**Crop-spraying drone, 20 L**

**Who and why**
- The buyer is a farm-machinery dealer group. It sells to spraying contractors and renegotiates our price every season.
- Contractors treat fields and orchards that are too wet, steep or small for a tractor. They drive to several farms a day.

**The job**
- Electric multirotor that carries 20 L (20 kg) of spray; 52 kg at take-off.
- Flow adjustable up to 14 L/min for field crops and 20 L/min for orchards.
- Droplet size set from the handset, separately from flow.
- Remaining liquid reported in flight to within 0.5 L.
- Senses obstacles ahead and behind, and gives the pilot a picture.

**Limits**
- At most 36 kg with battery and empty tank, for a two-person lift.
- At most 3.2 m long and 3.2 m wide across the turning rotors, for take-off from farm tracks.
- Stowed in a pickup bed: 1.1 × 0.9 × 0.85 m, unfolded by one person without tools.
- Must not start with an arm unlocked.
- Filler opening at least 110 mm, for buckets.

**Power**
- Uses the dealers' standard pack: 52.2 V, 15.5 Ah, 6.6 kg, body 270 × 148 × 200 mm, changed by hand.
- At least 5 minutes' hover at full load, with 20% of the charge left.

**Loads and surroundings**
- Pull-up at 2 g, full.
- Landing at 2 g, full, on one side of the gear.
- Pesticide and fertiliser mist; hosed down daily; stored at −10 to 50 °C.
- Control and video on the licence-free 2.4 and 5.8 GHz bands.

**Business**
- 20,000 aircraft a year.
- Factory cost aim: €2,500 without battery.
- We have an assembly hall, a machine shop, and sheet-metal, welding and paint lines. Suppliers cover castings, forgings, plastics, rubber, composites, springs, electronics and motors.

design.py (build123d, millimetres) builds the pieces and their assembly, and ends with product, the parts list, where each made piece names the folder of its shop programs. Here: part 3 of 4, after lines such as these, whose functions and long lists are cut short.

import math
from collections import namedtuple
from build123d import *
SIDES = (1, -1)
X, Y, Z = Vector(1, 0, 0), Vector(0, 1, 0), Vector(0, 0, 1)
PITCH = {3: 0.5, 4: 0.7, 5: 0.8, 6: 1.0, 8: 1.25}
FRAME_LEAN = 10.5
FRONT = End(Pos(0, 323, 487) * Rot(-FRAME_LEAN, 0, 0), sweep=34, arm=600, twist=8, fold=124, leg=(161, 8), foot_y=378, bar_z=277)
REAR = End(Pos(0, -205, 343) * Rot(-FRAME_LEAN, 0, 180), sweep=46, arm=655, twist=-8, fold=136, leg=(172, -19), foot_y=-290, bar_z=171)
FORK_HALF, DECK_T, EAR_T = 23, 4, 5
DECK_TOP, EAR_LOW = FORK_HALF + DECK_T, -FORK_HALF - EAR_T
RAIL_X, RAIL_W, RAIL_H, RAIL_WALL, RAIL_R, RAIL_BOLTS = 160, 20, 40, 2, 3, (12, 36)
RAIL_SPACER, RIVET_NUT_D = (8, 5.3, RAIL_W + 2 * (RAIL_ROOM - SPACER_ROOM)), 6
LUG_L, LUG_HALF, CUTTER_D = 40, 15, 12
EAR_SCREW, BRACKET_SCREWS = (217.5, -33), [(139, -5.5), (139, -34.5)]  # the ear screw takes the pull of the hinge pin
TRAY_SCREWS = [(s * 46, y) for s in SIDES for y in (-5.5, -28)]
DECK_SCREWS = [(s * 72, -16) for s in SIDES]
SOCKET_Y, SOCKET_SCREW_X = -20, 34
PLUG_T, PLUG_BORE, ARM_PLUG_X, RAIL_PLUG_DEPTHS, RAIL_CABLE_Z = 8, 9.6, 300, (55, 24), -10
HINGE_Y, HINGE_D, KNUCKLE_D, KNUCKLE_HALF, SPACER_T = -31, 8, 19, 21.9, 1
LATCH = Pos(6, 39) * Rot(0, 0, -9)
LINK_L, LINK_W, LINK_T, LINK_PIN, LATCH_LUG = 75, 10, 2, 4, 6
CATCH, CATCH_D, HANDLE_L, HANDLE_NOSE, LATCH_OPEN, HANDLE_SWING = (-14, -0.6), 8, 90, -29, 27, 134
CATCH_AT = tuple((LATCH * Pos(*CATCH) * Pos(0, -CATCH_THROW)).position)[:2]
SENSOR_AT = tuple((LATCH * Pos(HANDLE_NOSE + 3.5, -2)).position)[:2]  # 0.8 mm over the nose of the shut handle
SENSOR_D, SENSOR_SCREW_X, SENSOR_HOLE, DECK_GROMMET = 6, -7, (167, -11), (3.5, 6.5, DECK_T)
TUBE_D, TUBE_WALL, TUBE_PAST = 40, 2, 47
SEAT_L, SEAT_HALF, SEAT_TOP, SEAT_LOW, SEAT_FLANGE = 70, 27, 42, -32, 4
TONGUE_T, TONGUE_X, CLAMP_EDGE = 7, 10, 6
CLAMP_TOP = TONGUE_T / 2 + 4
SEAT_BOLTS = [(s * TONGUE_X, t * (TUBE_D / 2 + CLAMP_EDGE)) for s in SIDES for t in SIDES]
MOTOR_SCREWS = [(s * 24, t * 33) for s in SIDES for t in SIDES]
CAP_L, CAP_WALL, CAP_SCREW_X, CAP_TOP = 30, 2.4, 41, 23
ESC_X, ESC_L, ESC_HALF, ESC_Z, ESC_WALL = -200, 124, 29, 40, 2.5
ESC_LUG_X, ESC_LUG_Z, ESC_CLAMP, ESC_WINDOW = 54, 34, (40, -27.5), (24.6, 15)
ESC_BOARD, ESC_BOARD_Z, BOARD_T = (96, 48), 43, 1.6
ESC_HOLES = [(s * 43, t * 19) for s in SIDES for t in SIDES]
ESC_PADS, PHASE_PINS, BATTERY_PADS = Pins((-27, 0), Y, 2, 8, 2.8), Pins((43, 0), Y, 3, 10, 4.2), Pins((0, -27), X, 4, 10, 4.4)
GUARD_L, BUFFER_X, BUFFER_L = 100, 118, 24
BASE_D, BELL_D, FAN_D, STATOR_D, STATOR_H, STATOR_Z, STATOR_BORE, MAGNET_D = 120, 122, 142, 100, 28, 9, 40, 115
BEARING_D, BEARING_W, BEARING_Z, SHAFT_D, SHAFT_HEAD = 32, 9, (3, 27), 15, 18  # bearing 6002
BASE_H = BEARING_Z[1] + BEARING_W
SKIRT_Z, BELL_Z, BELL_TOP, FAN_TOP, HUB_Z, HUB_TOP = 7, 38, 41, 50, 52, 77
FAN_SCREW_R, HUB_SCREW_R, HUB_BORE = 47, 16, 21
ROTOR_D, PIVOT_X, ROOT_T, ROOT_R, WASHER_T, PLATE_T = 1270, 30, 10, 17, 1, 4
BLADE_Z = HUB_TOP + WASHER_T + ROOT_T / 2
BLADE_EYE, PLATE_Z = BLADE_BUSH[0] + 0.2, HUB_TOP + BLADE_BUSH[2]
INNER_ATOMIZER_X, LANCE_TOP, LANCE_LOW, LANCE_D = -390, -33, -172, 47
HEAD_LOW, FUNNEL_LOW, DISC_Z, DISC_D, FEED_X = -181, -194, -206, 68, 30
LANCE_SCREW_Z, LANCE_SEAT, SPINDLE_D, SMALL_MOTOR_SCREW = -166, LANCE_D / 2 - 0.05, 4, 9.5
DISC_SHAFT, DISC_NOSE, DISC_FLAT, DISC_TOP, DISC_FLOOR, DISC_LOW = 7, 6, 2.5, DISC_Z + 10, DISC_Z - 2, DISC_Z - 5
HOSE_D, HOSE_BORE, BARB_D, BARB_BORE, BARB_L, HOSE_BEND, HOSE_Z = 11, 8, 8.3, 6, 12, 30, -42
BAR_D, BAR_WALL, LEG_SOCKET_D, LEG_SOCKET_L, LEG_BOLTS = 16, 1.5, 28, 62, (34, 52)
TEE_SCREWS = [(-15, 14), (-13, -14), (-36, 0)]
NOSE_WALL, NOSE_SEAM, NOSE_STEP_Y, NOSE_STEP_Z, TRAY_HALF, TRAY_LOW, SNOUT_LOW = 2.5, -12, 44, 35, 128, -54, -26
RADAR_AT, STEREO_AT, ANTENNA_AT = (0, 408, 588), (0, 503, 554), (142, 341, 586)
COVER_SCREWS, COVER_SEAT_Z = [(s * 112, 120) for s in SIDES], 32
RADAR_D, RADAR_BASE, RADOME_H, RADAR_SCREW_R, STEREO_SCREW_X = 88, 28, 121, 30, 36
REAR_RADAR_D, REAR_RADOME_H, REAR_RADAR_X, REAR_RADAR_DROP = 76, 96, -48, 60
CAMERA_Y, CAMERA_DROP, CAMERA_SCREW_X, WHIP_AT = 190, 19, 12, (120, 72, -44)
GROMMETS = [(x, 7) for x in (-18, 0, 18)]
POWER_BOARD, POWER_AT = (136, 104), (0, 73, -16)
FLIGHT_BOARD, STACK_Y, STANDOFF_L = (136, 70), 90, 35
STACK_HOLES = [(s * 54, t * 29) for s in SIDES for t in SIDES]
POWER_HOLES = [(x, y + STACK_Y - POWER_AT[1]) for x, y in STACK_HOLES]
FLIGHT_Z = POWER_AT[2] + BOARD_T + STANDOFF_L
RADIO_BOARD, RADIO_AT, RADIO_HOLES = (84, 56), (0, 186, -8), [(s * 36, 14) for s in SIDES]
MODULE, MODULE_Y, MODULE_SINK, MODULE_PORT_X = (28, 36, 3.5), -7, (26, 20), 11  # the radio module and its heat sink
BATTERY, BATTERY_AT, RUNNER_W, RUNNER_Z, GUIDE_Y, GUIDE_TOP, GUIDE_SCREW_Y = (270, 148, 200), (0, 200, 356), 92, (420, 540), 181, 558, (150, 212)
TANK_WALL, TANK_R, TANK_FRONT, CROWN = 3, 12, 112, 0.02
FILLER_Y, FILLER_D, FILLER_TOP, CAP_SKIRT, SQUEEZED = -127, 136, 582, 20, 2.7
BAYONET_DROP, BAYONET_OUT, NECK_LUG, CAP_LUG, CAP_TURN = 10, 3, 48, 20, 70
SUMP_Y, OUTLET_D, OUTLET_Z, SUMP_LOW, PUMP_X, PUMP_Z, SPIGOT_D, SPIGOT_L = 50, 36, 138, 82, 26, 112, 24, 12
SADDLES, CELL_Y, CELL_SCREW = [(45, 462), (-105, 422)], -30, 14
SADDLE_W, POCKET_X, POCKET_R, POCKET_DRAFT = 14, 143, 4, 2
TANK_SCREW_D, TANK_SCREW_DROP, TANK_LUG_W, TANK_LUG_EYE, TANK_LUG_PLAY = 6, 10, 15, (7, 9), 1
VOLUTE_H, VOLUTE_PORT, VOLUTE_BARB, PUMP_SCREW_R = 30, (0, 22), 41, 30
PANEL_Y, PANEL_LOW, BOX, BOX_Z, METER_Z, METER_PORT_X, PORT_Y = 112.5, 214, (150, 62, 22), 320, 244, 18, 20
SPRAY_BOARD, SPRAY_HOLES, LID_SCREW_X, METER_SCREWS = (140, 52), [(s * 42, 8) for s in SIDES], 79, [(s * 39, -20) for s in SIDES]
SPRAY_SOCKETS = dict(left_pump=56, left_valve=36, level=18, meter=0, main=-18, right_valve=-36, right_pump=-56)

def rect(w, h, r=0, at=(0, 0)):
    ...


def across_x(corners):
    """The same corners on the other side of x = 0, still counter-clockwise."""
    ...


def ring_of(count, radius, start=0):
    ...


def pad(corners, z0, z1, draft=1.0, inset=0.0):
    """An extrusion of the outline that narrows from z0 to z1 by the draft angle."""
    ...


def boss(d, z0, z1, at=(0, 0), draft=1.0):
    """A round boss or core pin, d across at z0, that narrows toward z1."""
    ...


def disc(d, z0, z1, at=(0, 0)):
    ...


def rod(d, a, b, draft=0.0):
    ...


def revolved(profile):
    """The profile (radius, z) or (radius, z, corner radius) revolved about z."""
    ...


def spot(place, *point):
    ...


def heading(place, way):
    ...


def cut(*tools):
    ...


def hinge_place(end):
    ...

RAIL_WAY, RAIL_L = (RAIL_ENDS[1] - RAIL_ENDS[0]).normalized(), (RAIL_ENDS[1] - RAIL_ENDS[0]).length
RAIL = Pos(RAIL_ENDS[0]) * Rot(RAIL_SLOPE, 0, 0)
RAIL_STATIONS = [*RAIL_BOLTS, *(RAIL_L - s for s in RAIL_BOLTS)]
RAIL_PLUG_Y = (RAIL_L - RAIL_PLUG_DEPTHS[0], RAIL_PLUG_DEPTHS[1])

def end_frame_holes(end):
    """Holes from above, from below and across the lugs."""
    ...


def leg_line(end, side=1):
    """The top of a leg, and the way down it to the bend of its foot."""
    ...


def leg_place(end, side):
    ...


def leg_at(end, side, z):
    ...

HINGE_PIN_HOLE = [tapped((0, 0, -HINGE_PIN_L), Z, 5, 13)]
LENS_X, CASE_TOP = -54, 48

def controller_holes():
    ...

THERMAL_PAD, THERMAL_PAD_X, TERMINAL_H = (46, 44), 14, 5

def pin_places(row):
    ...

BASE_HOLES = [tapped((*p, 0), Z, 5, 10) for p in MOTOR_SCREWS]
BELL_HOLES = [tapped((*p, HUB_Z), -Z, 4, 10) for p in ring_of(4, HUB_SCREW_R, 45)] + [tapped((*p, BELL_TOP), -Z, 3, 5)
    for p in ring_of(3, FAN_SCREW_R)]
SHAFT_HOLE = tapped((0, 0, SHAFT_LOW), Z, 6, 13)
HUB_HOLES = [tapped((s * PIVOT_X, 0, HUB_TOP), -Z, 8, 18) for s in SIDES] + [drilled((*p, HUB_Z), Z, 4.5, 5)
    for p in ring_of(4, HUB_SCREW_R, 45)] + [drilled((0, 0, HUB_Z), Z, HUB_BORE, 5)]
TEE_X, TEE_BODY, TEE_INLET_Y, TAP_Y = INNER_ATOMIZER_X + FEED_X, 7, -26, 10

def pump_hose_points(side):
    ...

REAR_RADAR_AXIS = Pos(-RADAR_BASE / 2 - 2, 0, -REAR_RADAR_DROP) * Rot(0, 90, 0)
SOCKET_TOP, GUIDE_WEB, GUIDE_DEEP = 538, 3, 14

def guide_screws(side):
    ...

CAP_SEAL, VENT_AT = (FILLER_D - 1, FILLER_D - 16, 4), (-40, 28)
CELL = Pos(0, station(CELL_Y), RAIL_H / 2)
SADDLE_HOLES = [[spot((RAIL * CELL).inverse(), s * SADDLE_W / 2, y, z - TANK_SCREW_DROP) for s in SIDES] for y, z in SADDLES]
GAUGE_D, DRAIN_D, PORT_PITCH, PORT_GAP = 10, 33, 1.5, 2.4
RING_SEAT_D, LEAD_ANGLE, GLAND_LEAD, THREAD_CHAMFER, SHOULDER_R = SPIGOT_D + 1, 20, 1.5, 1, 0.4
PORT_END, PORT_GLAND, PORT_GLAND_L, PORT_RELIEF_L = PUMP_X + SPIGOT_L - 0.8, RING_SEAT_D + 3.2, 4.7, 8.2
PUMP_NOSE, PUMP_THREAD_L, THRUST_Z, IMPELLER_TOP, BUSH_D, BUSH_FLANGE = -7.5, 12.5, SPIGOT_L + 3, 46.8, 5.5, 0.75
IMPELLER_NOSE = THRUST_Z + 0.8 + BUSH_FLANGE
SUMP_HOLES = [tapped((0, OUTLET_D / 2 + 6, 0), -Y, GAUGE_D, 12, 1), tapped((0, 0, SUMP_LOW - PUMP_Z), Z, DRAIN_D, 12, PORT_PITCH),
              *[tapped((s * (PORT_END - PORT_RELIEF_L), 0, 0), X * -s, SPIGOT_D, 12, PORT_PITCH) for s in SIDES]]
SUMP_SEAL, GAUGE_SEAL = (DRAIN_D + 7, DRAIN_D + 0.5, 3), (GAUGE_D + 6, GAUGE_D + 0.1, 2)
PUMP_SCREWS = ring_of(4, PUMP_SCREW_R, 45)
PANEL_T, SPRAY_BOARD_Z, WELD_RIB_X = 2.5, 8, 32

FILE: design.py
def make_spray_panel():
    """Welded to the tank's front: the spray board's box, and the seat of the flow meter. y is the height from the box's middle, z points forward."""
    (w, h, deep), low = BOX, PANEL_LOW - BOX_Z
    meter = [(x, y + METER_Z - BOX_Z) for x, y in METER_SCREWS]
    with BuildPart() as panel:
        add([pad(rect(w, h, 4), 0, deep), pad(rect(92, -low, 6, (0, low / 2)), 0, PANEL_T)])
        add([boss(8.4, 0, deep, (s * LID_SCREW_X, 0)) for s in SIDES] + [pad(rect(3.6, 4, at=(s * (w / 2 + 0.2), 0)), 0, deep) for s in SIDES])
        cut(pad(rect(w, h, 4), deep, PANEL_T, 1, 2.6))
        add([boss(7.4, 1, SPRAY_BOARD_Z, p) for p in SPRAY_HOLES + meter])
        add([pad(rect(2, 76, at=(s * WELD_RIB_X, -16)), 0, TANK_FRONT - PANEL_Y - CROWN * (WELD_RIB_X - 1)) for s in SIDES])
        cut(*[disc(2.3, 0, SPRAY_BOARD_Z, p) for p in SPRAY_HOLES + meter],
            *[boss(d, z, deep - 8, (s * LID_SCREW_X, 0), 0.6) for s in SIDES for d, z in ((2.4, deep), (4.2, 0))])
        cut(*[pad(rect(14, 10, at=(x, -h / 2)), deep + 1, SPRAY_BOARD_Z, 1) for x in SPRAY_SOCKETS.values()],
            *[pad(rect(10, 14, at=(s * w / 2, 15)), deep + 1, SPRAY_BOARD_Z, 1) for s in SIDES])
    return panel.part


def make_spray_lid():
    with BuildPart() as lid:
        add([pad(rect(*BOX[:2], 4), 0, 2.5, 3), pad(rect(2 * LID_SCREW_X + 9, 9, 4), 0, 2.5, 3)])
        cut(*[disc(3.2, 0, 3, (s * LID_SCREW_X, 0)) for s in SIDES])
    return lid.part


def make_flow_meter():
    """Two channels, each in from below and out at a side. Coordinates as on the panel, but y is the height from the meter's middle."""
    with BuildPart() as meter:
        add([pad(rect(64, 56, 5), SPRAY_BOARD_Z, 34, 0), pad(rect(88, 10, 4, (0, METER_SCREWS[0][1])), SPRAY_BOARD_Z, SPRAY_BOARD_Z + 2.5, 0)])
        for s in SIDES:
            x = s * METER_PORT_X
            add(rod(BARB_D, (x, -28, PORT_Y), (x, -28 - BARB_L, PORT_Y)))
            cut(rod(BARB_BORE, (x, 10, PORT_Y), (x, -28 - BARB_L, PORT_Y)), rod(7, (s * 13, 8, PORT_Y), (s * 32, 8, PORT_Y)),
                rod(12, (s * 23, 8, PORT_Y), (s * 32, 8, PORT_Y)))
        cut(*[disc(3.2, 0, 20, p) for p in METER_SCREWS])
    return meter.part


VALVE_L = 30


def make_solenoid_valve():
    """The liquid runs along z; the coil stands along y."""
    with BuildPart() as valve:
        add([disc(12, -8, 0), pad(rect(20, 20, 4), 0, VALVE_L, 0), disc(BARB_D, VALVE_L, VALVE_L + BARB_L),
             rod(24, (0, 9, VALVE_L / 2), (0, 36, VALVE_L / 2))])
        cut(disc(BARB_BORE, -8, VALVE_L + BARB_L))
    return valve.part


# ---- Standard parts ----

def screw_sizes(name):
    kind, size = name.split()
    return (kind, *map(float, size.lstrip("M").split("x")))


def screw(name, washer_d=0, washer_t=0):
    """ISO 4762, ISO 7380 and tapping screws, by their names. z = 0 is the face that bears on the work."""
    kind, d, length = screw_sizes(name)
    head, high = {"ISO4762": (1.5 * d + 1, d), "ISO7380": ({6: 10.5, 8: 14}.get(d, 1.9 * d), 0.55 * d), "TAPPING": (1.9 * d, 0.83 * d)}[kind]
    crown = {"ISO4762": [(head / 2, 0.9 * high), (0.45 * head, high)],
             "ISO7380": [(head / 2, 0.15 * high), (0.45 * head, 0.4 * high), (0.22 * head, high)],
             "TAPPING": [(head / 2, 0.58 * high), (0.33 * head, high)]}[kind]
    tip = (0.1 * d, 0.8 * d) if kind == "TAPPING" else (0.39 * d, 0.12 * d)
    seat = [(d / 2, -washer_t), (washer_d / 2, -washer_t), (washer_d / 2, 0)] if washer_t else [(d / 2, 0)]
    profile = [(0, -length), (tip[0], -length), (d / 2, tip[1] - length), *seat, (head / 2, 0), *crown, (0, high)]
    with BuildPart() as piece:
        add(revolved([(r, z + washer_t) for r, z in profile]))
        with BuildSketch(Plane.XY.offset(high + washer_t)):
            RegularPolygon((0.45 if kind == "ISO4762" else 0.35) * d, 6)
        extrude(amount=-0.55 * high, mode=Mode.SUBTRACT)
    return piece.part


def nut(d, flats, high, collar=0.0):
    with BuildPart() as piece:
        with BuildSketch():
            RegularPolygon(flats / 2, 6, major_radius=False)
        extrude(amount=high)
        if collar:
            add(boss(0.94 * flats, high, high + collar, draft=15))
        Hole(d / 2)
    return piece.part


def dowel(d, length):
    with BuildPart() as pin:
        add(disc(d, 0, length))
        chamfer(pin.edges().filter_by(GeomType.CIRCLE), 0.1 * d)
    return pin.part


def o_ring(bore, cord):
    with BuildPart() as seal:
        Torus((bore + cord) / 2, cord / 2)
    return seal.part


# ---- Where each copy stands ----

Arm = namedtuple("Arm", "name end hand hinge motor turns")
OVER, ABOUT, SIDEWAYS = Rot(180, 0, 0), Rot(0, 0, 180), Rot(90, 0, 0)
HALVES = [SIDEWAYS, ABOUT * SIDEWAYS]


def each(outer, *inner):
    return [a * b for a in outer for b in inner]

def arm(name, end, hand, turns):
    hinge = end.place * Rot(0, 90 - 90 * hand, 0) * hinge_place(end)
    return Arm(name, end, hand, hinge, hinge * Rot(90 - 90 * hand + hand * end.twist, 0, 0) * Pos(end.arm, 0, 0), turns)


ARMS = [arm("front right", FRONT, 1, 1), arm("front left", FRONT, -1, -1), arm("rear left", REAR, 1, 1), arm("rear right", REAR, -1, -1)]
ROTOR_ANGLES = [146, 94, 161, 114]
HINGES = [a.hinge for a in ARMS]
MOTORS = [a.motor for a in ARMS]
BASES = [m * Pos(0, 0, SEAT_TOP) for m in MOTORS]
ROTORS = [b * Rot(0, 0, angle) for b, angle in zip(BASES, ROTOR_ANGLES)]
CONTROLLERS = [m * Pos(ESC_X, 0, 0) for m in MOTORS]
TERMINALS = each(each(CONTROLLERS, Pos(0, 0, ESC_BOARD_Z - BOARD_T) * OVER), *pin_places(PHASE_PINS))
ATOMIZERS = [m * Pos(x, 0, 0) for m in MOTORS[2:] for x in (0, INNER_ATOMIZER_X)]
ATOMIZER_NAMES = [f"{side} {which} disc" for side in ("left", "right") for which in ("outer", "inner")]
LEGS = [(FRONT, 1), (REAR, 1), (FRONT, -1), (REAR, -1)]
TEES = [Plane(leg_at(e, s, e.bar_z), x_dir=X * s, z_dir=leg_line(e, s)[1].cross(X * s)).location for e, s in LEGS]
BARS = [t * Pos(-t.position.X, 0, 0) for t in TEES[:2]]
HANGERS = [Pos(BARS[0].position), Pos(BARS[1].position + X * REAR_RADAR_X)]
NOSE = FRONT.place
CAMERA = NOSE * Pos(0, CAMERA_Y, SNOUT_LOW)
POWER, FLIGHT, RADIO = NOSE * Pos(POWER_AT), NOSE * Pos(0, STACK_Y, FLIGHT_Z), NOSE * Pos(RADIO_AT)
RADIO_MODULE = RADIO * Pos(0, MODULE_Y, BOARD_T)
RAILS = [Pos(s * RAIL_X, 0, 0) * RAIL for s in SIDES]
GUIDES = [Plane((s * (RAIL_X - RAIL_W / 2), GUIDE_Y, 0), x_dir=Y * -s, z_dir=X * -s).location for s in SIDES]
TANK_LUGS = [Plane((s * POCKET_X, y, z - TANK_SCREW_DROP), x_dir=Y * s, z_dir=X * s).location for s in SIDES for y, z in SADDLES]
SUMP = Pos(0, SUMP_Y, PUMP_Z)
PUMPS = [SUMP * Rot(0, 90 * s, 0) * Pos(0, 0, PUMP_X) for s in SIDES]
PANEL = Plane((0, PANEL_Y, BOX_Z), x_dir=-X, z_dir=Y).location
METER = PANEL * Pos(0, METER_Z - BOX_Z, 0)
VALVES = [METER * Pos(-32 * s, 8, PORT_Y) * Rot(0, -90 * s, -90 * s) for s in SIDES]
CAP = Pos(0, FILLER_Y, FILLER_TOP + SQUEEZED) * Rot(0, 0, 8.8)
GAUGE_PORT = SUMP * Pos(0, OUTLET_D / 2 + 6, 0) * Rot(-90, 0, 0)
SUMP_CAP = Pos(0, SUMP_Y, SUMP_LOW - PORT_GAP)


def at_height(points, z, turn=Location()):
    return [Pos(*p, z) * turn for p in points]


def upright(point, *heights):
    """The same place on each hinge, with z up."""
    return [a.hinge * Pos(*point) * Rot(90 - 90 * a.hand, 0, 0) * Pos(0, 0, z) for a in ARMS for z in heights]


def behind(bolts, grip):
    return [b * Pos(0, 0, -grip) * OVER for b in bolts]


def clamp_screws(places, bore):
    return each(each(places, *HALVES), *at_height([(TONGUE_X, s * (bore / 2 + CLAMP_EDGE)) for s in SIDES], CLAMP_TOP))


def socket_radius(z):
    return LEG_SOCKET_D / 2 + 0.3 - (z + 16) * math.tan(math.radians(1)) + 0.03


PIVOTS = [(s * PIVOT_X, 0) for s in SIDES]
AT = {
    "Front frame": [FRONT.place], "Rear frame": [REAR.place], "Side tube": RAILS,
    "Side tube plug": each(RAILS, *[Pos(0, y + PLUG_T / 2, 0) * SIDEWAYS for y in RAIL_PLUG_Y]),
    "Frame bolt": [r * Pos(s * LUG_HALF, y, 0) * Rot(0, 90 * s, 0) for r, s in zip(RAILS, SIDES) for y in RAIL_STATIONS],
    "Frame spacer": each(RAILS, *[Pos(-RAIL_SPACER[2] / 2, y, 0) * Rot(0, 90, 0) for y in RAIL_STATIONS]),
    "Rivet nut": [place for r, g, s in zip(RAILS, GUIDES, SIDES) for place in
                  each([g], *at_height(guide_screws(s), 0)) + each([r * CELL], *at_height([(0, t * CELL_SCREW) for t in SIDES], 0))],
    "Ear screw": each([FRONT.place, REAR.place], *at_height([EAR_SCREW, *across_x([EAR_SCREW])], EAR_LOW, OVER)),
    "Right skid": [Location()], "Left skid": [Location()],
    **{f"{name} bracket": [leg_place(*leg)] for name, leg in zip(("Front right", "Rear right", "Front left", "Rear left"), LEGS)},
    "Bracket screw": each([FRONT.place, REAR.place], *at_height(BRACKET_SCREWS + across_x(BRACKET_SCREWS), EAR_LOW, OVER)),
    "Leg bolt": [leg_place(e, s) * Pos(s * socket_radius(z), 0, z) * Rot(0, 90 * s, 0) for e, s in LEGS for z in LEG_BOLTS],
    "Leg nut": [leg_place(e, s) * Pos(-s * socket_radius(z), 0, z) * Rot(0, -90 * s, 0) for e, s in LEGS for z in LEG_BOLTS],
    "Front crossbar": BARS[:1], "Rear crossbar": BARS[1:], "Tee cap": TEES, "Tee body": TEES,
    "Tee screw": each(TEES, *at_height(TEE_SCREWS[:2], 8)), "Crossbar screw": each(TEES, Pos(*TEE_SCREWS[2], 11.5)),
    "Bar clamp": each(HANGERS, *HALVES), "Bar clamp screw": clamp_screws(HANGERS, BAR_D),
    "Work lamp": HANGERS[:1], "Rear radar": HANGERS[1:], "Rear radome": [HANGERS[1] * REAR_RADAR_AXIS * Pos(0, 0, RADAR_BASE)],

    "Root fitting": HINGES, "Hinge pin": upright((0, HINGE_Y), DECK_TOP),
    "Hinge screw": each(upright((0, HINGE_Y), EAR_LOW), OVER),
    "Hinge spacer": upright((0, HINGE_Y), FORK_HALF - SPACER_T - 0.05, 0.05 - FORK_HALF),
    "Catch sleeve": each(HINGES, LATCH * Pos(*CATCH)), "Catch bolt": upright(CATCH_AT, DECK_TOP), "Catch nut": each(upright(CATCH_AT, EAR_LOW), OVER),
    "Deck grommet": [a.end.place * Pos(a.hand * SENSOR_HOLE[0], SENSOR_HOLE[1], DECK_TOP) * OVER for a in ARMS],
    "Latch sensor": upright(SENSOR_AT, DECK_TOP),
    "Sensor screw": each(upright(SENSOR_AT, DECK_TOP), Pos(SENSOR_SCREW_X, 0, 6)),
    "Latch link": each(HINGES, *[LATCH * Pos(LINK_L / 2, 0, z) for z in (LATCH_LUG / 2 + 0.1, -LATCH_LUG / 2 - 0.1 - LINK_T)]),
    "Link pin": each(HINGES, LATCH * Pos(0, 0, -6)), "Handle pin": each(HINGES, LATCH * Pos(LINK_L, 0, -9)),
    "Latch handle": each(HINGES, LATCH * Rot(-90, 0, 0)),
    "Front arm tube": MOTORS[:2], "Rear arm tube": MOTORS[2:], "Arm buffer": each(HINGES, Pos(BUFFER_X, 0, 0) * Rot(0, 90, 0)),
    "Arm plug": each(HINGES, Pos(ARM_PLUG_X, 0, 0) * Rot(0, 90, 0)),
    "Arm guard": each(each(MOTORS, Pos(-SEAT_L / 2 - GUARD_L / 2 - 1.5, 0, 0)), *HALVES),
    "Motor seat": each(MOTORS, *HALVES), "Seat bolt": each(each(MOTORS, SIDEWAYS), *at_height(SEAT_BOLTS, SEAT_HALF)),
    "End cap": each(MOTORS, Plane((SEAT_L / 2, 0, 0), x_dir=Y, z_dir=X).location), "End cap screw": each(MOTORS, Pos(CAP_SCREW_X, 0, CAP_TOP)),
    "Controller tray": each(CONTROLLERS, *HALVES), "Controller case": CONTROLLERS, "Lamp lens": each(CONTROLLERS, Pos(LENS_X, 0, CASE_TOP)),
    "Controller board": each(CONTROLLERS, Pos(0, 0, ESC_BOARD_Z) * OVER), "Thermal pad": each(CONTROLLERS, Pos(THERMAL_PAD_X, 0, ESC_BOARD_Z)),
    "Phase terminal": TERMINALS, "Terminal screw": each(TERMINALS, Pos(0, 0, TERMINAL_H + 1)),
    "Controller board screw": each(CONTROLLERS, *at_height(ESC_HOLES, ESC_BOARD_Z - BOARD_T, OVER)),
    "Controller screw": each(each(CONTROLLERS, *HALVES), *at_height([(s * ESC_LUG_X, ESC_LUG_Z) for s in SIDES], ESC_HALF)),
    "Tray screw": each(each(CONTROLLERS, *HALVES), Pos(*ESC_CLAMP, 5)),

    "Motor base": BASES, "Stator": each(BASES, Pos(0, 0, STATOR_Z)), "Bearing spacer": each(BASES, Pos(0, 0, BEARING_Z[0] + BEARING_W)),
    "Motor screw": each(BASES, *at_height(MOTOR_SCREWS, -SEAT_FLANGE - 0.02, OVER)),
    "Bearing outer ring": each(BASES, *[Pos(0, 0, z) for z in BEARING_Z]), "Bearing inner ring": each(BASES, *[Pos(0, 0, z) for z in BEARING_Z]),
    "Motor shaft": ROTORS, "Motor bell": ROTORS, "Magnet ring": each(ROTORS, Pos(0, 0, STATOR_Z)), "Motor fan": ROTORS, "Rotor hub": ROTORS,
    "Shaft screw": each(ROTORS, Pos(0, 0, BEARING_Z[0] - 1.6) * OVER),
    "Fan screw": each(ROTORS, *at_height(ring_of(3, FAN_SCREW_R), FAN_TOP)),
    "Hub screw": each(ROTORS, *at_height(ring_of(4, HUB_SCREW_R, 45), HUB_Z + 4)),
    "CCW blade": each(ROTORS[::2], Pos(PIVOT_X, 0, BLADE_Z), ABOUT * Pos(PIVOT_X, 0, BLADE_Z)),
    "CW blade": each(ROTORS[1::2], Pos(PIVOT_X, 0, BLADE_Z), ABOUT * Pos(PIVOT_X, 0, BLADE_Z)),
    "Blade washer": each(ROTORS, *at_height(PIVOTS, HUB_TOP), *at_height(PIVOTS, BLADE_Z + ROOT_T / 2)),
    "Blade bush": each(ROTORS, *at_height(PIVOTS, HUB_TOP)), "Wave washer": each(ROTORS, *at_height(PIVOTS, BLADE_Z + ROOT_T / 2 + WASHER_T)),
    "Clamp plate": each(ROTORS, Pos(0, 0, PLATE_Z)), "Blade bolt": each(ROTORS, *at_height(PIVOTS, PLATE_Z + PLATE_T)),

    "Lance": ATOMIZERS, "Atomizer head": ATOMIZERS, "Atomizer funnel": ATOMIZERS, "Spray disc": ATOMIZERS, "Disc hood": ATOMIZERS,
    "Atomizer motor": each(ATOMIZERS, Pos(0, 0, LANCE_LOW)), "Atomizer rotor": each(ATOMIZERS, Pos(0, 0, LANCE_LOW)),
    "Atomizer motor screw": each(ATOMIZERS, *at_height([(0, s * SMALL_MOTOR_SCREW) for s in SIDES], LANCE_LOW - 3, OVER)),
    "Disc screw": each(ATOMIZERS, Pos(0, 0, DISC_LOW) * OVER),
    "Lance screw": each(each(ATOMIZERS, *HALVES), Pos(0, LANCE_SCREW_Z, LANCE_SEAT)),
    "Atomizer clamp": each(ATOMIZERS[1::2], *HALVES), "Atomizer clamp screw": clamp_screws(ATOMIZERS[1::2], TUBE_D),
    "Hose tee": each(MOTORS[2:], Pos(TEE_X, 0, HOSE_Z)), "Drop hose": each(MOTORS[2:], Pos(TEE_X, 0, LANCE_LOW)), "Arm hose": MOTORS[2:],
    "Tap lever": each(MOTORS[2:], Pos(TEE_X, 0, HOSE_Z)),
    "Hose clip": each(MOTORS[2:], Pos(TEE_X, 0, LANCE_LOW), Pos(TEE_X, 0, HOSE_Z - TEE_BODY) * OVER,
                      Pos(TEE_X + TEE_BODY, 0, HOSE_Z) * Rot(0, 90, 180), Pos(FEED_X, 0, LANCE_LOW))
                 + [place for s in SIDES for place in (Pos(pump_hose_points(s)[0]) * Rot(-90, 0, 90), Pos(pump_hose_points(s)[-1]) * Rot(180, 0, -90))],

    "Nose tray": [NOSE], "Grommet": each([NOSE], *at_height(GROMMETS, TRAY_LOW)), "Nose cover": [NOSE],
    "Nose tray screw": each([NOSE], *at_height(TRAY_SCREWS, -FORK_HALF - 3, OVER)),
    "Cover screw": each([NOSE], *at_height(COVER_SCREWS, COVER_SEAT_Z + NOSE_WALL)),
    "Deck screw": each([NOSE], *at_height(DECK_SCREWS, DECK_TOP + NOSE_WALL)),
    "Power board": [POWER], "Flight board": [FLIGHT], "Radio board": [RADIO], "Standoff": each([POWER], *at_height(POWER_HOLES, BOARD_T)),
    "Flight board screw": each([FLIGHT], *at_height(STACK_HOLES, BOARD_T)), "Radio board screw": each([RADIO], *at_height(RADIO_HOLES, BOARD_T)),
    "Radio module": [RADIO_MODULE],
    "Front radar": [Pos(RADAR_AT)], "Front radome": [Pos(RADAR_AT) * Pos(0, 0, RADAR_BASE)],
    "Radar screw": each([Pos(RADAR_AT)], *at_height(ring_of(3, RADAR_SCREW_R, 30), -NOSE_WALL, OVER)),
    "Stereo camera": [Pos(STEREO_AT)], "Stereo screw": each([Pos(STEREO_AT)], *at_height([(s * STEREO_SCREW_X, 0) for s in SIDES], -NOSE_WALL, OVER)),
    "Satellite antenna": [Pos(s * ANTENNA_AT[0], *ANTENNA_AT[1:]) for s in SIDES],
    "Radio antenna": [NOSE * Pos(s * WHIP_AT[0], *WHIP_AT[1:]) for s in SIDES],
    "Camera mount": [CAMERA], "Pilot camera": [CAMERA * Pos(0, 0, -CAMERA_DROP) * Rot(FRAME_LEAN, 0, 0)],
    "Camera screw": each([CAMERA], *at_height([(s * CAMERA_SCREW_X, 0) for s in SIDES], NOSE_WALL)),

    "Battery": [Pos(BATTERY_AT)], "Battery socket": [NOSE],
    "Socket screw": each([NOSE], *at_height([(s * SOCKET_SCREW_X, SOCKET_Y) for s in SIDES], DECK_TOP + 4)),
    "Battery guide": GUIDES, "Guide screw": [g * Pos(*p, GUIDE_WEB) for g, s in zip(GUIDES, SIDES) for p in guide_screws(s)],

    "Tank": [Location()], "Filler cap": [CAP], "Cap seal": [CAP * Pos(0, 0, -CAP_SEAL[2])], "Vent valve": [CAP * Pos(*VENT_AT, 3)],
    "Load cell": each(RAILS, CELL), "Load cell screw": each(each(RAILS, CELL), *at_height([(0, s * CELL_SCREW) for s in SIDES], 10)),
    "Tank lug": TANK_LUGS, "Tank screw": each(TANK_LUGS, Pos(0, 0, RAIL_X + SADDLE_W / 2 - POCKET_X)),
    "Sump": [SUMP], "Sump cap": [SUMP_CAP], "Sump seal": [SUMP_CAP], "Strainer": [SUMP_CAP],
    "Gauge seal": [GAUGE_PORT], "Level gauge": [GAUGE_PORT * Pos(0, 0, 0.8 * GAUGE_SEAL[2])],
    "Thrust washer": each(PUMPS, Pos(0, 0, THRUST_Z)), "Impeller bush": each(PUMPS, Pos(0, 0, IMPELLER_NOSE) * OVER, Pos(0, 0, IMPELLER_TOP)),
    "Port seal": each(PUMPS, Pos(0, 0, PORT_END - PUMP_X - (GLAND_LEAD + PORT_GLAND_L) / 2)), "Pump volute": PUMPS, "Pump cup": PUMPS, "Impeller": PUMPS,
    "Impeller magnet": each(PUMPS, Pos(0, 0, 32.5)), "Pump spindle": each(PUMPS, Pos(0, 0, 8)),
    "Pump seal": each(PUMPS, Pos(0, 0, VOLUTE_H - 0.8)), "Pump motor": PUMPS, "Pump rotor": PUMPS,
    "Pump screw": each(PUMPS, *at_height(PUMP_SCREWS, VOLUTE_H + 5.5)),
    "Spray panel": [PANEL], "Spray board": [PANEL * Pos(0, 0, SPRAY_BOARD_Z)],
    "Spray board screw": each([PANEL], *at_height(SPRAY_HOLES, SPRAY_BOARD_Z + BOARD_T)),
    "Spray lid": [PANEL * Pos(0, 0, BOX[2])], "Lid screw": each([PANEL], *at_height([(s * LID_SCREW_X, 0) for s in SIDES], BOX[2] + 2.5)),
    "Flow meter": [METER], "Meter screw": each([METER], *at_height(METER_SCREWS, SPRAY_BOARD_Z + 2.5)), "Solenoid valve": VALVES,
    "Right pump hose": [Location()], "Left pump hose": [Location()],
}
AT["Frame nut"] = behind(AT["Frame bolt"], 2 * LUG_HALF)
AT["Seat nut"] = behind(AT["Seat bolt"], 2 * SEAT_HALF)
AT["Antenna nut"] = behind(AT["Satellite antenna"], NOSE_WALL)

SCREWS = {
    "Frame bolt": "ISO4762 M5x40", "Bracket screw": "ISO4762 M4x14", "Leg bolt": "ISO7380 M4x35", "Tee screw": "TAPPING 2.9x16",
    "Crossbar screw": "TAPPING 2.9x25", "Bar clamp screw": "TAPPING 3.5x19", "Ear screw": "ISO4762 M6x16", "Catch bolt": "ISO4762 M5x65",
    "Hinge screw": "ISO7380 M5x12", "Sensor screw": "ISO7380 M3x10", "Seat bolt": "ISO4762 M4x60", "End cap screw": "TAPPING 2.9x13",
    "Controller board screw": "ISO7380 M3x8", "Terminal screw": "ISO7380 M4x6", "Controller screw": "ISO7380 M3x8", "Tray screw": "TAPPING 2.9x13",
    "Motor screw": "ISO4762 M5x12", "Shaft screw": "ISO7380 M6x12", "Fan screw": "ISO7380 M3x12", "Hub screw": "ISO4762 M4x12",
    "Blade bolt": "ISO7380 M8x30",
    "Disc screw": "ISO7380 M3x8", "Atomizer motor screw": "ISO7380 M3x8", "Lance screw": "TAPPING 2.9x9.5", "Atomizer clamp screw": "TAPPING 3.5x19",
    "Nose tray screw": "ISO4762 M4x12", "Cover screw": "TAPPING 3.5x13", "Deck screw": "ISO4762 M4x10", "Flight board screw": "ISO4762 M3x6",
    "Radio board screw": "TAPPING 2.9x9.5",
    "Radar screw": "ISO4762 M4x10", "Stereo screw": "ISO4762 M3x8", "Camera screw": "ISO4762 M3x6", "Socket screw": "ISO7380 M4x12",
    "Guide screw": "ISO7380 M4x12",
    "Load cell screw": "ISO7380 M4x20", "Pump screw": "TAPPING 2.9x13", "Spray board screw": "TAPPING 2.9x9.5", "Lid screw": "TAPPING 2.9x9.5",
    "Meter screw": "TAPPING 2.9x9.5", "Tank screw": f"ISO7380 M{TANK_SCREW_D}x22",
}
# screws that come with a captive washer: its kind, diameter and thickness
CAPTIVE = {"Hinge screw": ("steel", 12, 1), "Motor screw": ("steel", 10, 1), "Shaft screw": ("steel", 18, 1.6), "Lance screw": ("steel", 7, 0.5),
           "Atomizer motor screw": ("sealing", 7, 0.5)}


def copies(piece, shape=None):
    shape = screw(SCREWS[piece], *CAPTIVE.get(piece, ())[1:]) if shape is None else shape
    return [place * shape for place in AT[piece]]


def names(*pieces, share=(0, 1)):
    """The copies of these pieces; share (k, n) takes the k-th of n equal lots."""
    k, n = share
    return [f"{p}-{i + 1}" for p in pieces for i in range(k * len(AT[p]) // n, (k + 1) * len(AT[p]) // n)]


def of4(k, *pieces):
    return names(*pieces, share=(k, 4))


def of2(k, *pieces):
    return names(*pieces, share=(k, 2))


def clips_of(k):
    """The hose clips of the left arm, the right arm and the tank."""
    return names("Hose clip", share=(k, 3))


def tube_of(k):
    return names("Front arm tube", "Rear arm tube")[k]


def blades_of(k):
    return of2(k // 2, "CCW blade" if ARMS[k].turns > 0 else "CW blade")


def place_of(copy):
    piece, _, number = copy.rpartition("-")
    return AT[piece][int(number) - 1]


# ---- Pieces, joints and joins ----

BLACK, GREY, CAST = "#26272a plastic", "#9aa1ab plastic", "#2a2b2e paint"
MADE = {
    ("aluminium A380", CAST): ["Front frame", "Rear frame", "Front right bracket", "Front left bracket", "Rear right bracket", "Rear left bracket",
                               "Root fitting", "Latch handle", "Motor base", "Rotor hub"],
    ("aluminium A380", "#c6c3c2 paint"): ["Motor bell"],
    ("aluminium A380", "#85888a paint"): ["Controller case"],
    ("aluminium 6061-T6", "#1e1f21 paint"): ["Side tube", "Right skid", "Left skid", "Front crossbar", "Rear crossbar", "Clamp plate"],
    ("stainless steel 304", "stainless steel"): ["Hinge pin", "Latch link"],
    ("stainless steel 303", "stainless steel"): ["Motor shaft", "Bearing spacer", "Blade bush", "Catch sleeve", "Frame spacer"],
    ("PA6-GF30", BLACK): ["Tee cap", "Tee body", "Bar clamp", "Atomizer clamp", "Arm guard", "Motor seat", "End cap", "Controller tray", "Battery guide"],
    ("PA6-GF30", "#3a3d42 plastic"): ["CCW blade", "CW blade"],
    ("PA6-GF30", "#b4b6b8 plastic"): ["Motor fan"],
    ("PP-GF30", BLACK): ["Lance", "Atomizer funnel", "Spray disc", "Disc hood", "Sump cap", "Pump volute", "Pump cup", "Impeller"],
    ("PP-GF30", "#e8862e plastic"): ["Atomizer head"],
    ("PC-ABS V0", GREY): ["Nose tray", "Nose cover"],
    ("ASA", GREY): ["Front radome", "Rear radome"],
    ("PC", "clear"): ["Lamp lens"],
    ("acetal (POM)", BLACK): ["Hinge spacer", "Blade washer"],
    ("HDPE", "#e9e8e2 plastic"): ["Tank"],
    ("HDPE", BLACK): ["Sump", "Spray panel", "Spray lid", "Tank lug"],
    ("PP", "#9b9695 plastic"): ["Filler cap"],
    ("rubber EPDM", "black rubber"): ["Arm buffer", "Arm plug", "Side tube plug"],
    ("rubber FKM", "black rubber"): ["Sump seal", "Gauge seal"],
    ("foam", "black rubber"): ["Cap seal"],
    ("silicone", "grey rubber"): ["Thermal pad"],
    ("FR4", "green plastic"): ["Controller board", "Power board", "Flight board", "Radio board", "Spray board"],
}


def thread(d, a, b, male=False, pitch=None):
    return {"male": male, "d": d, "pitch": pitch or PITCH[d], "from": a, "to": b}


def unit(name, finish, material, grams, *threads):
    return {"bought": name, "finish": finish, "material": material, "grams": grams, **({"threads": threads} if threads else {})}


def pieces():
    listed = {p: {"folder": p.lower().replace(" ", "_"), "material": material, "finish": finish} for (material, finish), some in MADE.items() for p in some}
    for piece, holes in (("Front frame", sum(end_frame_holes(FRONT), [])), ("Rear frame", sum(end_frame_holes(REAR), [])),
                         ("Hinge pin", HINGE_PIN_HOLE), ("Controller case", controller_holes()),
                         ("Motor base", BASE_HOLES), ("Motor bell", BELL_HOLES), ("Motor shaft", [SHAFT_HOLE]), ("Rotor hub", HUB_HOLES), ("Sump", SUMP_HOLES)):
        listed[piece]["threads"] = [thread(h["tap"], h["at"], Vector(h["at"]) + Vector(h["along"]) * h["tap_depth"], pitch=h.get("pitch"))
                                    for h in holes if "tap" in h]
    for piece, d, ends in (("Sump cap", DRAIN_D, (0, SPIGOT_L)), ("Pump volute", SPIGOT_D, (PUMP_NOSE, PUMP_NOSE + PUMP_THREAD_L))):
        listed[piece]["threads"] = [thread(d, *[(0, 0, z) for z in ends], True, PORT_PITCH)]
    with_nuts = ("Frame bolt", "Leg bolt", "Seat bolt", "Catch bolt")
    locked = {p: name + " with locking patch" for p, name in SCREWS.items() if name.startswith("ISO") and p not in with_nuts}
    standard = {**SCREWS, **locked, "Catch nut": "ISO7040 M5", "Thrust washer": "ISO7089 M4",
                "Frame nut": "ISO7040 M5", "Leg nut": "ISO10511 M4", "Seat nut": "ISO10511 M4", "Antenna nut": "ISO4035 M10x0.75",
                "Link pin": "ISO2338 4x12", "Handle pin": "ISO2338 4x18", "Pump spindle": "ISO2338 4x45"}
    listed.update({p: {"bought": name, "finish": "stainless steel"} for p, name in standard.items()})
    for piece, (washer_kind, washer_d, washer_t) in CAPTIVE.items():
        kind, d, length = screw_sizes(SCREWS[piece])
        name = f"pan head screw for plastics {d:g} x {length:g} with" if kind == "TAPPING" else f"socket screw M{d:g} x {length:g} with locking patch and"
        listed[piece] = {"bought": f"{name} captive {washer_d} mm {washer_kind} washer", "finish": "stainless steel", "material": "stainless steel 304",
                         "threads": [thread(d, (0, 0, 0), (0, 0, washer_t - length), True, -1.3 if kind == "TAPPING" else None)]}
    atomizer, pump = "brushless atomizer motor 52 V 80 W with driver and sealed ball bearings", "brushless pump motor 52 V 120 W with driver and magnetic coupling"
    gimbal, tubing = "pilot camera 12 V 3 W with Ethernet video, on a tilt servo gimbal", "carbon fibre tube 40 x 36, cut and slotted"
    tap = "barbed tee for 8 mm hose with a ball valve in its branch"
    listed.update({
        "Bearing outer ring": {"bought": "BEARING 6002"}, "Bearing inner ring": {"bought": "BEARING 6002"},
        "Pump seal": {"bought": "ORING 46x2", "material": "rubber FKM"},
        "Port seal": {"bought": "ORING 25x2", "material": "rubber FKM"},
        "Wave washer": unit("wave washer 13 x 24, 3 mm free, 120 N at 1.5 mm", "stainless steel", "stainless steel 301", 1.3),
        "Rivet nut": {**unit("blind rivet nut M4, flush head, knurled", "stainless steel", "stainless steel 304", 1,
                             thread(4, (0, 0, -3.5), (0, 0, -10))), "set": True},
        "Impeller bush": unit("flanged plain bush 4 x 5.5 x 6, carbon-filled PTFE", BLACK, "PTFE", 0.2),
        "Hose clip": {**unit("single-ear hose clip for 11 mm, band 6 x 0.5", "stainless steel", "stainless steel 304", 1), "flexible": True},
        "Deck grommet": unit("cable grommet 3.5 x 6.5 x 4", "black rubber", "rubber EPDM", 0.3),
        "Front arm tube": unit(tubing + ", 643 long", "#222326 plastic", "carbon fibre", 232),
        "Rear arm tube": unit(tubing + ", 698 long", "#222326 plastic", "carbon fibre", 247),
        "Stator": unit("frameless brushless motor 100 x 28, 52 V, 59 rpm/V, 4600 W peak", "copper", "electrical steel M270-35A", 760),
        "Magnet ring": unit("frameless brushless motor 100 x 28, 52 V, 59 rpm/V, 4600 W peak", "steel", "mild steel S235", 360),
        "Atomizer motor": unit(atomizer, "aluminium", "aluminium 6061-T6", 70,
                               *[thread(3, (0, s * SMALL_MOTOR_SCREW, 0), (0, s * SMALL_MOTOR_SCREW, 5.5)) for s in SIDES]),
        "Atomizer rotor": unit(atomizer, "stainless steel", "stainless steel 316", 45,
                               thread(3, (0, 0, DISC_FLOOR - LANCE_LOW), (0, 0, DISC_FLOOR - LANCE_LOW + 7))),
        "Pump motor": unit(pump, CAST, "aluminium 6061-T6", 210), "Pump rotor": unit(pump, "steel", "stainless steel 304", 130),
        "Impeller magnet": unit("neodymium ring magnet 22.6 x 10 x 14, sheathed in PP", BLACK, "PP", 26),
        "Phase terminal": unit("solder-on screw terminal M4, 100 A", "tin", "brass C360", 2, thread(4, (0, 0, TERMINAL_H), (0, 0, 0))),
        "Grommet": unit("cable grommet 4 x 8 x 2.5", "black rubber", "rubber EPDM", 1),
        "Latch sensor": unit("inductive proximity switch 12 V, 6 mm barrel, 2 mm range on all metals", BLACK, "PBT-GF30", 6),
        "Work lamp": unit("LED lamp 12 V 10 W", CAST, "aluminium A380", 95),
        "Front radar": unit("phased-array radar module 12 V 12 W", "#565b62 paint", "aluminium A380", 430,
                            *[thread(4, (*p, 0), (*p, 10)) for p in ring_of(3, RADAR_SCREW_R, 30)]),
        "Rear radar": unit("rear phased-array radar module 12 V 9 W", CAST, "aluminium A380", 340),
        "Stereo camera": unit("stereo camera module 12 V 4 W", "#4d5054 paint", "aluminium A380", 140,
                              *[thread(3, (s * STEREO_SCREW_X, 0, 0), (s * STEREO_SCREW_X, 0, 8)) for s in SIDES]),
        "Satellite antenna": unit("helical RTK antenna with M10 stud", GREY, "ASA", 38, thread(10, (0, 0, 0), (0, 0, -10), True, 0.75)),
        "Radio antenna": unit("stub antenna 2.4 and 5.8 GHz", "#4d5054 plastic", "ASA", 9),
        "Radio module": unit("dual-band OFDM radio module 2.4 and 5.8 GHz, 2 x 27 dBm with PA and LNA, 50 ohm U.FL ports, Ethernet and UART, 12 V 5 W, with heat sink",
                             "aluminium", "nickel silver", 25),
        "Camera mount": unit(gimbal, "#4d5054 plastic", "PC-ABS", 35,
                             *[thread(3, (s * CAMERA_SCREW_X, 0, 0), (s * CAMERA_SCREW_X, 0, -4.6)) for s in SIDES]),
        "Pilot camera": unit(gimbal, BLACK, "PC-ABS", 25),
        "Standoff": unit("hexagon spacer M3 x 35, self-tapping stud", "brass", "brass C360", 7, thread(3, (0, 0, 0), (0, 0, -8), True, -1),
                         thread(3, (0, 0, STANDOFF_L), (0, 0, STANDOFF_L - 8))),
        "Battery": unit("lithium battery pack 14S 52.2 V 15.5 Ah with BMS, thermistor, fuse and main switch", "#8e9096 plastic", "PC-ABS V0", 6600),
        "Battery socket": unit("battery connector with floating blades, 60 V 200 A", BLACK, "PBT-GF30 V0", 85),
        "Load cell": unit("double-ended beam load cell 30 kg", CAST, "aluminium 6061-T6", 90, *[thread(TANK_SCREW_D, *ends) for ends in SADDLE_HOLES]),
        "Vent valve": unit("umbrella breather valve, 8 mm stem", "#c98f7a plastic", "silicone", 3),
        "Strainer": unit("strainer thimble 27 x 55, 50 mesh", "stainless steel", "stainless steel 316", 12),
        "Level gauge": unit("single-point liquid level sensor 5 V, M10", BLACK, "PP", 9, thread(GAUGE_D, (0, 0, 0), (0, 0, -10), True, 1)),
        "Flow meter": unit("two-channel electromagnetic flow meter 5 V, 12 L/min", BLACK, "PP-GF30", 190,
                           *[thread(12, (s * 32, 8, PORT_Y), (s * 23, 8, PORT_Y), False, 1) for s in SIDES]),
        "Solenoid valve": unit("solenoid valve 48 V 5 W, normally closed, FKM seat and port O-ring", BLACK, "PP-GF30", 85,
                               thread(12, (0, 0, 0), (0, 0, -8), True, 1)),
        "Hose tee": unit(tap, BLACK, "PP", 7), "Tap lever": unit(tap, BLACK, "PP", 1),
        **{p: {**unit(f"reinforced hose 11 x 8, {length} long", "#d9d2bd plastic", "TPU", length // 19), "flexible": True}
           for p, length in (("Drop hose", 123), ("Arm hose", 560), ("Right pump hose", 150), ("Left pump hose", 151))},
    })
    return listed


ARM_PIECES = ["Root fitting", "Arm buffer", "Arm plug", "Arm guard", "Motor seat", "Seat bolt", "Seat nut", "End cap", "End cap screw",
              "Controller tray", "Controller case", "Lamp lens", "Controller board", "Thermal pad",
              "Controller board screw", "Phase terminal", "Terminal screw", "Controller screw", "Tray screw", "Motor base",
              "Motor screw", "Stator", "Bearing outer ring"]
SPRAYER_PIECES = ["Lance", "Atomizer head", "Atomizer funnel", "Atomizer motor", "Atomizer motor screw", "Lance screw", "Atomizer clamp",
                  "Atomizer clamp screw", "Hose tee", "Drop hose", "Arm hose"]
ROTOR_PIECES = ["Motor bell", "Motor shaft", "Bearing inner ring", "Magnet ring", "Motor fan", "Rotor hub", "Shaft screw",
                "Bearing spacer", "Fan screw", "Hub screw", "Blade bush", "Blade washer", "Wave washer", "Clamp plate", "Blade bolt"]
PUMP_NAMES, TAP_NAMES = ("right pump", "left pump"), ("left inner tap", "right inner tap")
BLADE_FOLD, BLADE_STOWED = 140, 86


def stowed(k):
    """A rotor turned across its arm, with both blades laid along the arm."""
    a = ARMS[k]
    return {f"{a.name} rotor": (270 - ROTOR_ANGLES[k] * a.turns) % 360,
            **{f"{a.name} blade fold {i + 1}": -s * BLADE_STOWED for i, s in enumerate(SIDES)}}

def mechanism():
    bodies, joints, stops = {"frame": ["Front frame-1"]}, [], []

    def hinge(name, on, moves, copies, place, way=Z, **more):
        bodies[moves] = copies
        joints.append({"name": name, "type": "hinge", "on": on, "moves": moves, "at": place.position, "axis": heading(place, way), **more})

    for k, a in enumerate(ARMS):
        body, latch, fold, rotor = f"{a.name} arm", f"{a.name} latch", f"{a.name} fold", f"{a.name} rotor"
        frame, (handle, catch, root) = "Front frame-1" if a.end is FRONT else "Rear frame-1", of4(k, "Latch handle", "Catch sleeve", "Root fitting")
        hinge(fold, "frame", body, [tube_of(k), *of4(k, *ARM_PIECES), *(of2(k - 2, *SPRAYER_PIECES) + clips_of(k - 2) if a.end is REAR else [])],
              a.hinge * Pos(0, HINGE_Y), -Z,
              range=[0, a.end.fold], after={latch: LATCH_OPEN, **stowed(k)}, holds_by=[handle, catch])
        hinge(latch, body, f"{a.name} links", of4(k, "Latch link", "Link pin", "Handle pin"), a.hinge * LATCH, range=[0, LATCH_OPEN], holds_by=[handle, catch])
        hinge(f"{a.name} lever", f"{a.name} links", f"{a.name} handle", [handle], a.hinge * LATCH * Pos(LINK_L, 0), -Z, range=[0, HANDLE_SWING],
              after={latch: LATCH_OPEN, **stowed(k), fold: 30}, holds_by=[handle, catch])
        stops.append({"joint": fold, "at": 0, "between": [root, frame]})
        hinge(rotor, body, f"{a.name} bell", of4(k, *ROTOR_PIECES), BASES[k] * Pos(0, 0, BASE_H / 2), Z * a.turns)
        for i, copy in enumerate(blades_of(k)):
            hinge(f"{a.name} blade fold {i + 1}", f"{a.name} bell", f"{a.name} blade {i + 1}", [copy], place_of(copy), Z * a.turns,
                  range=[-BLADE_FOLD, BLADE_FOLD], holds_by=[of4(k, "Blade washer")[2 + i], copy])
    for k, name in enumerate(ATOMIZER_NAMES):
        hinge(name, f"{ARMS[2 + k // 2].name} arm", f"{name} rotor", of4(k, "Atomizer rotor", "Spray disc", "Disc hood", "Disc screw"),
              AT["Atomizer rotor"][k])
    for k, name in enumerate(TAP_NAMES):  # shut at 0
        hinge(name, f"{ARMS[2 + k].name} arm", f"{name} lever", of2(k, "Tap lever"), AT["Tap lever"][k] * Pos(0, TAP_Y - 2, 0), Y, range=[0, 90],
              holds_by=of2(k, "Tap lever", "Hose tee"))
    for k, name in enumerate(PUMP_NAMES):
        hinge(name, "frame", f"{name} rotor", of2(k, "Pump rotor", "Impeller", "Impeller magnet", "Impeller bush"), PUMPS[k] * Pos(0, 0, 45))
    hinge("filler cap turn", "frame", "filler cap", names("Filler cap", "Cap seal", "Vent valve"), CAP, -Z, range=[0, CAP_TURN],
          holds_by=["Cap seal-1", "Tank-1"])
    hinge("camera tilt", "frame", "camera", ["Pilot camera-1"], AT["Pilot camera"][0], X, range=[-90, 15])
    return bodies, joints, stops


def joins():
    found = []

    def join(how, first, second):
        """Each copy of the one piece to its copy of the other."""
        first, second = (names(p) if isinstance(p, str) else p for p in (first, second))
        found.extend([a, second[i * len(second) // len(first)], how] for i, a in enumerate(first))

    tubes = names("Front arm tube", "Rear arm tube")
    for pair in (("Root fitting", tubes), ("Arm guard", tubes), ("Arm buffer", tubes), ("Stator", "Motor base"), ("Magnet ring", "Motor bell"),
                 ("Lamp lens", "Controller case"), ("Thermal pad", "Controller case"),
                 ("Radio antenna", "Nose tray"), ("Front radome", "Front radar"), ("Rear radome", "Rear radar")):
        join("glue", *pair)
    for pair in (("Arm plug", tubes), ("Side tube plug", "Side tube"), ("Frame spacer", "Side tube"), ("Cap seal", "Filler cap"),
                 ("Latch link", "Link pin"),
                 ("Latch link", "Handle pin"), ("Bearing outer ring", "Motor base"), ("Bearing inner ring", "Motor shaft"),
                 ("Motor shaft", "Motor bell"), ("Spray disc", "Atomizer rotor"), ("Vent valve", "Filler cap"), ("Strainer", "Sump cap"),
                 ("Pump spindle", "Pump cup"), ("Impeller bush", "Impeller"),
                 ("Drop hose", "Hose tee"), ("Arm hose", "Hose tee"), ("Drop hose", names("Atomizer head")[1::2]),
                 ("Arm hose", names("Atomizer head")[::2]),
                 (names("Right pump hose", "Left pump hose"), "Pump volute"), (names("Right pump hose", "Left pump hose"), "Flow meter")):
        join("press", *pair)
    for pair in (("Motor seat", tubes), ("Controller tray", tubes), ("Atomizer clamp", "Rear arm tube"),
                 ("Bar clamp", names("Front crossbar", "Rear crossbar")), ("Tee cap", names("Right skid", "Left skid"))):
        join("clamp", *pair)
    for pair in (("Atomizer funnel", "Atomizer head"), ("Disc hood", "Spray disc"), ("Spray panel", "Tank"), ("Sump", "Tank"),
                 ("Tank lug", "Tank"), ("Impeller magnet", "Impeller")):
        join("weld", *pair)
    join("solder", "Phase terminal", "Controller board")
    join("solder", "Radio module", "Radio board")
    join("snap", "Battery guide", "Battery")
    join("stake", "Rivet nut", "Side tube")
    join("crimp", "Hose clip", [*of2(0, "Drop hose", "Arm hose"), *of2(1, "Drop hose", "Arm hose"), *names("Right pump hose", "Left pump hose")])
    join("magnet", "Impeller magnet", "Pump rotor")
    return found + [["Tank-1", cell, "rests"] for cell in names("Load cell")]


# ---- Order of assembly ----

def put(copies, way=Z, travel=70, **more):
    """Steps that bring each copy in along a direction of its own coordinates."""
    steps = {}
    for copy in copies:
        direction = heading(place_of(copy), way)
        steps.setdefault(tuple(round(v, 3) + 0 for v in direction), {"put": [], "from": direction, "travel": travel, **more})["put"].append(copy)
    return list(steps.values())


def group(name, first, steps, way, travel=120, **more):
    return [{"group": name, "steps": [{"put": first}, *steps]}, {"put": ["@" + name], "from": way, "travel": travel, **more}]


def threaded(copies):
    return [{"put": [copy], "in_place": "threaded"} for copy in copies]


def atomizer_steps(k):
    part, up = lambda *pieces: of4(k, *pieces), heading(ATOMIZERS[k], Z)
    steps = put(part("Atomizer motor", "Atomizer rotor")) + put(part("Atomizer motor screw"))
    steps += put(part("Atomizer funnel"), -Z) + group(f"disc {k + 1}", part("Spray disc"), put(part("Disc hood")), -up) + put(part("Disc screw"))
    return f"atomizer {k + 1}", part("Atomizer head"), steps + put(part("Lance")) + put(part("Lance screw")), -up


def arm_steps(k):
    part, up = lambda *pieces: of4(k, *pieces), heading(MOTORS[k], Z)
    in_turn = lambda *pieces: [step for piece in pieces for step in put(part(piece))]
    lower, upper = zip(part("Bearing outer ring"), part("Bearing inner ring"))
    links = part("Latch link")
    steps = put(part("Arm plug"), -Z, 320) + put(part("Arm buffer"), -Z, 160) + put(part("Root fitting"), -X)
    steps += put(part("Link pin")) + put(links[:1]) + put(links[1:], -Z)
    steps += in_turn("Latch handle", "Handle pin", "Controller tray", "Tray screw", "Arm guard", "Motor seat")
    if ARMS[k].end is REAR:
        steps += group(*atomizer_steps(2 * k - 4)) + put(of2(k - 2, "Atomizer clamp"))
        steps += group(*atomizer_steps(2 * k - 3)) + put(of2(k - 2, "Atomizer clamp screw"))
        steps += threaded(of2(k - 2, "Drop hose")) + put(of2(k - 2, "Hose tee", "Tap lever"), Z, 14) + threaded(of2(k - 2, "Arm hose") + clips_of(k - 2))
    steps += in_turn("Seat bolt", "Seat nut", "End cap", "End cap screw")
    motor = put(lower, -Z) + put(part("Bearing spacer")) + put(upper) + put(part("Stator"))
    motor += group(f"bell {k + 1}", part("Motor bell"), put(part("Magnet ring"), -Z) + put(part("Motor shaft")), up)
    motor += in_turn("Shaft screw", "Motor fan", "Fan screw", "Rotor hub", "Hub screw")
    steps += group(f"motor {k + 1}", part("Motor base"), motor, up) + put(part("Motor screw"), travel=20)
    controller = put(part("Lamp lens")) + put(part("Thermal pad"), -Z)
    controller += group(f"board {k + 1}", part("Controller board"), put(part("Phase terminal")), -up) + put(part("Controller board screw", "Terminal screw"))
    steps += group(f"controller {k + 1}", part("Controller case"), controller, up) + put(part("Controller screw"))
    steps = group(f"arm {k + 1}", [tube_of(k)], steps, heading(HINGES[k], X)) + put(part("Hinge spacer"), Y * -ARMS[k].hand, 30)
    steps += put(part("Hinge pin")) + put(part("Hinge screw"), travel=20)
    steps += put(part("Catch sleeve"), Y, 30) + put(part("Catch bolt")) + put(part("Catch nut"), travel=14)
    return steps + put(part("Deck grommet"), -Z, 20) + in_turn("Latch sensor", "Sensor screw")


def gear_steps():
    steps = put(names("Front right bracket", "Rear right bracket"), -Z, 90) + put(of2(0, "Leg bolt")) + put(of2(0, "Leg nut"))
    steps = group("right skid", ["Right skid-1"], steps, heading(NOSE, -Z))
    steps += group("left skid", ["Left skid-1"],
                   put(names("Front left bracket", "Rear left bracket"), -Z, 90) + put(of2(1, "Leg bolt")) + put(of2(1, "Leg nut")),
                   heading(NOSE, -Z))
    steps += put(names("Bracket screw", "Ear screw"), travel=18) + put(of2(0, "Tee body"), -Z) + put(names("Front crossbar", "Rear crossbar")) + put(of2(1, "Tee body"), -Z)
    steps += put(names("Tee cap")) + put(names("Tee screw", "Crossbar screw")) + put(names("Bar clamp")) + put(["Work lamp-1"], -Z, 30)
    return steps + group("rear radar", ["Rear radar-1"], put(["Rear radome-1"], travel=110), -Z, 30) + put(names("Bar clamp screw"))


def nose_steps():
    tray = put(names("Radio antenna", "Grommet"), -Z) + [{"put": names("Camera mount", "Pilot camera"), "from": heading(NOSE, -Z), "travel": 40}] + put(names("Camera screw"))
    steps = group("nose tray", ["Nose tray-1"], tray, heading(NOSE, Y), 120) + put(names("Nose tray screw"), travel=50)
    for piece in ("Battery socket", "Socket screw", "Power board", "Standoff", "Flight board", "Flight board screw"):
        steps += put(names(piece))
    steps += group("radio", ["Radio board-1"], put(["Radio module-1"]), heading(NOSE, Z), 70) + put(names("Radio board screw"))
    cover = put(["Front radar-1"]) + put(["Front radome-1"],
        travel=130) + put(names("Stereo camera", "Satellite antenna")) + put(names("Radar screw", "Stereo screw", "Antenna nut"), travel=30)
    return steps + group("nose cover", ["Nose cover-1"], cover, heading(NOSE, Z)) + put(names("Cover screw", "Deck screw"), travel=100)


def tank_steps():
    steps = put(names("Tank lug")) + put(["Sump-1"], -Z) + put(["Gauge seal-1"]) + put(["Level gauge-1"])
    steps += group("sump cap", ["Sump cap-1"], put(["Strainer-1"]) + put(["Sump seal-1"]), -Z)
    for k, name in enumerate(PUMP_NAMES):
        out = heading(PUMPS[k], Z)
        pump = put(of2(k, "Thrust washer"))
        pump += group(f"{name} impeller", of2(k, "Impeller"), put(of2(k, "Impeller magnet")) + put(of2(k, "Impeller bush")), out)
        pump += put(of2(k, "Pump seal")) + group(f"{name} cup", of2(k, "Pump cup"), put(of2(k, "Pump spindle"), -Z), out)
        steps += group(name, of2(k, "Pump volute"),
                       pump + put(of2(k, "Pump motor", "Pump rotor")) + put(of2(k, "Pump screw")) + put(of2(k, "Port seal"), -Z), out)
    for piece in ("Spray panel", "Spray board", "Spray board screw"):
        steps += put(names(piece))
    steps += group("flow meter", ["Flow meter-1"], put(names("Solenoid valve")), Y) + put(names("Meter screw"))
    steps += threaded(names("Right pump hose", "Left pump hose") + clips_of(2))
    steps += group("filler cap", ["Filler cap-1"], put(["Cap seal-1"], -Z) + put(["Vent valve-1"]), Z,
                   turn={"at": CAP.position, "axis": -Z, "angle": 54})
    return group("tank", ["Tank-1"], steps, Z, 520) + put(names("Tank screw"), travel=30) + put(["Spray lid-1"], travel=40) + put(names("Lid screw"), travel=30)


def order():
    steps = [{"put": ["Front frame-1"]}]
    for k in range(2):
        front, rear = of2(k, "Side tube plug")
        inserts = put(of2(k, "Rivet nut")) + put([front], -Z, 90) + put([rear]) + put(of2(k, "Frame spacer"))
        steps += group(f"side tube {k + 1}", of2(k, "Side tube"), inserts, -RAIL_WAY, 70)
    steps += [{"put": ["Rear frame-1"], "from": -RAIL_WAY, "travel": 70}]
    for piece in ("Frame bolt", "Frame nut", "Battery guide", "Guide screw", "Load cell", "Load cell screw"):
        steps += put(names(piece))
    steps += gear_steps() + [step for k in range(4) for step in arm_steps(k)] + nose_steps() + tank_steps()
    for k in range(4):
        washers = of4(k, "Blade washer")
        steps += put(of4(k, "Blade bush")) + put(washers[:2]) + put(blades_of(k)) + put(washers[2:]) + put(of4(k, "Wave washer"))
        steps += put(of4(k, "Clamp plate")) + put(of4(k, "Blade bolt"))
    return steps + put(["Battery-1"], travel=260)


# ---- Wiring ----
# Rails
#   VBAT 52.2 V, 115 A in a loaded hover: battery (fuse and main switch in its BMS), blade socket, power board, four arm harnesses
#     each arm takes 29 A in that hover (1,740 rpm, 6.4 N m) and up to 88 A for some seconds at full thrust (2,700 rpm, 300 N)
#   VAUX 52.2 V, 4 A fuse on each controller board: atomizers.  VSPRAY 52.2 V, 6 A fuse on the power board: spray board, pumps, valves
#   +12V and +12V_AUX, 3 A each, from the power board: flight and radio boards, radio module, front radar, cameras, latch sensors; work lamp, rear radar
# Drivers and inputs
#   rotors: three half bridges on each controller board, commanded over CAN, through the phase leads
#   atomizers and pumps: drivers in the motors, PWM from the controller boards and the spray board; valves: low-side switches on the spray board
#   latch sensors: inputs of the flight board, which arms no motor while a latch is open; flow meter, level gauge, load cells: spray board

BUS = ["+12V", "GND", "CANH", "CANL"]
COLOURS = {"GND": "black", "CANH": "yellow", "CANL": "green"}
FREE_LENGTHS = {
    "Front arm": [80, 120, 115, 74, 450, 28, 37, 110, 85], "Rear arm": [44, 50, 95, 50, 85, 397, 452, 90, 26, 165, 140], "Phase leads": [60, 64, 63, 64],
    "Outer atomizer": [265, 110, 70], "Inner atomizer": [55, 160, 70], "Battery leads": [88], "Stack link": [65], "Front radar lead": [140],
    "Stereo lead": [165], "Camera lead": [90], "Video lead": [85], "Radio link": [110],
    "RTK coax": [255], "Radio coax": [112, 64], "Rear radar lead": [85, 250, 136, 205, 205, 185], "Spray lead": [80, 285, 28], "Lamp lead": [85, 205, 40],
    "Meter lead": [65], "Level lead": [65, 175], "Valve lead": [55], "Pump lead": [65, 165], "Load cell lead": [215], "Spray hose": [325, 350, 200],
}


def socket(copy, ref, **more):
    return {"board": copy, "ref": ref, **more}


def lead(copy, at, out, row=X, by="lead", **more):
    """Where wires leave a unit, in the unit's own coordinates."""
    place = place_of(copy)
    return {"on": copy, "by": by, "at": spot(place, *at), "out": heading(place, out), "row": heading(place, row), **more}


def held(place, at, along, **how):
    return {"at": spot(place, *at), "along": heading(place, along), **how}


def way(place, *points):
    return [spot(place, *p) for p in points]


def cores(nets, size, amps, first="board", second="unit"):
    """A wire for each net, pin to pin; the supply and its return carry the current."""
    supply = lambda net: net[0] == "+" or net in ("VBAT", "VAUX", "VSPRAY")
    loaded = lambda net: supply(net) or net in ("GND", "LAMP_RETURN") or net.startswith("VALVE")
    return [[net, f"{first}.{i}", f"{second}.{i}", f"{size} silicone {'red' if supply(net) else COLOURS.get(net, 'white')}",
             amps if loaded(net) else 0.02] for i, net in enumerate(nets, 1)]


def harness(kind, which, after, ends, holds, runs, **wires):
    """runs: (cover, ends, holds and points in turn). Each span takes its free length from the table."""
    lengths, laid = iter(FREE_LENGTHS.get(kind, [])), []
    for cover, *items in runs:
        via = [step for item in items[:-1] for step in ([item, next(lengths, 0)] if isinstance(item, str) else [item])] + items[-1:]
        laid.append({"via": via, "cover": cover} if cover else via)
    return {"name": f"{kind} {which}".strip(), "after": after, "ends": ends, "holds": holds, "runs": laid, **wires}
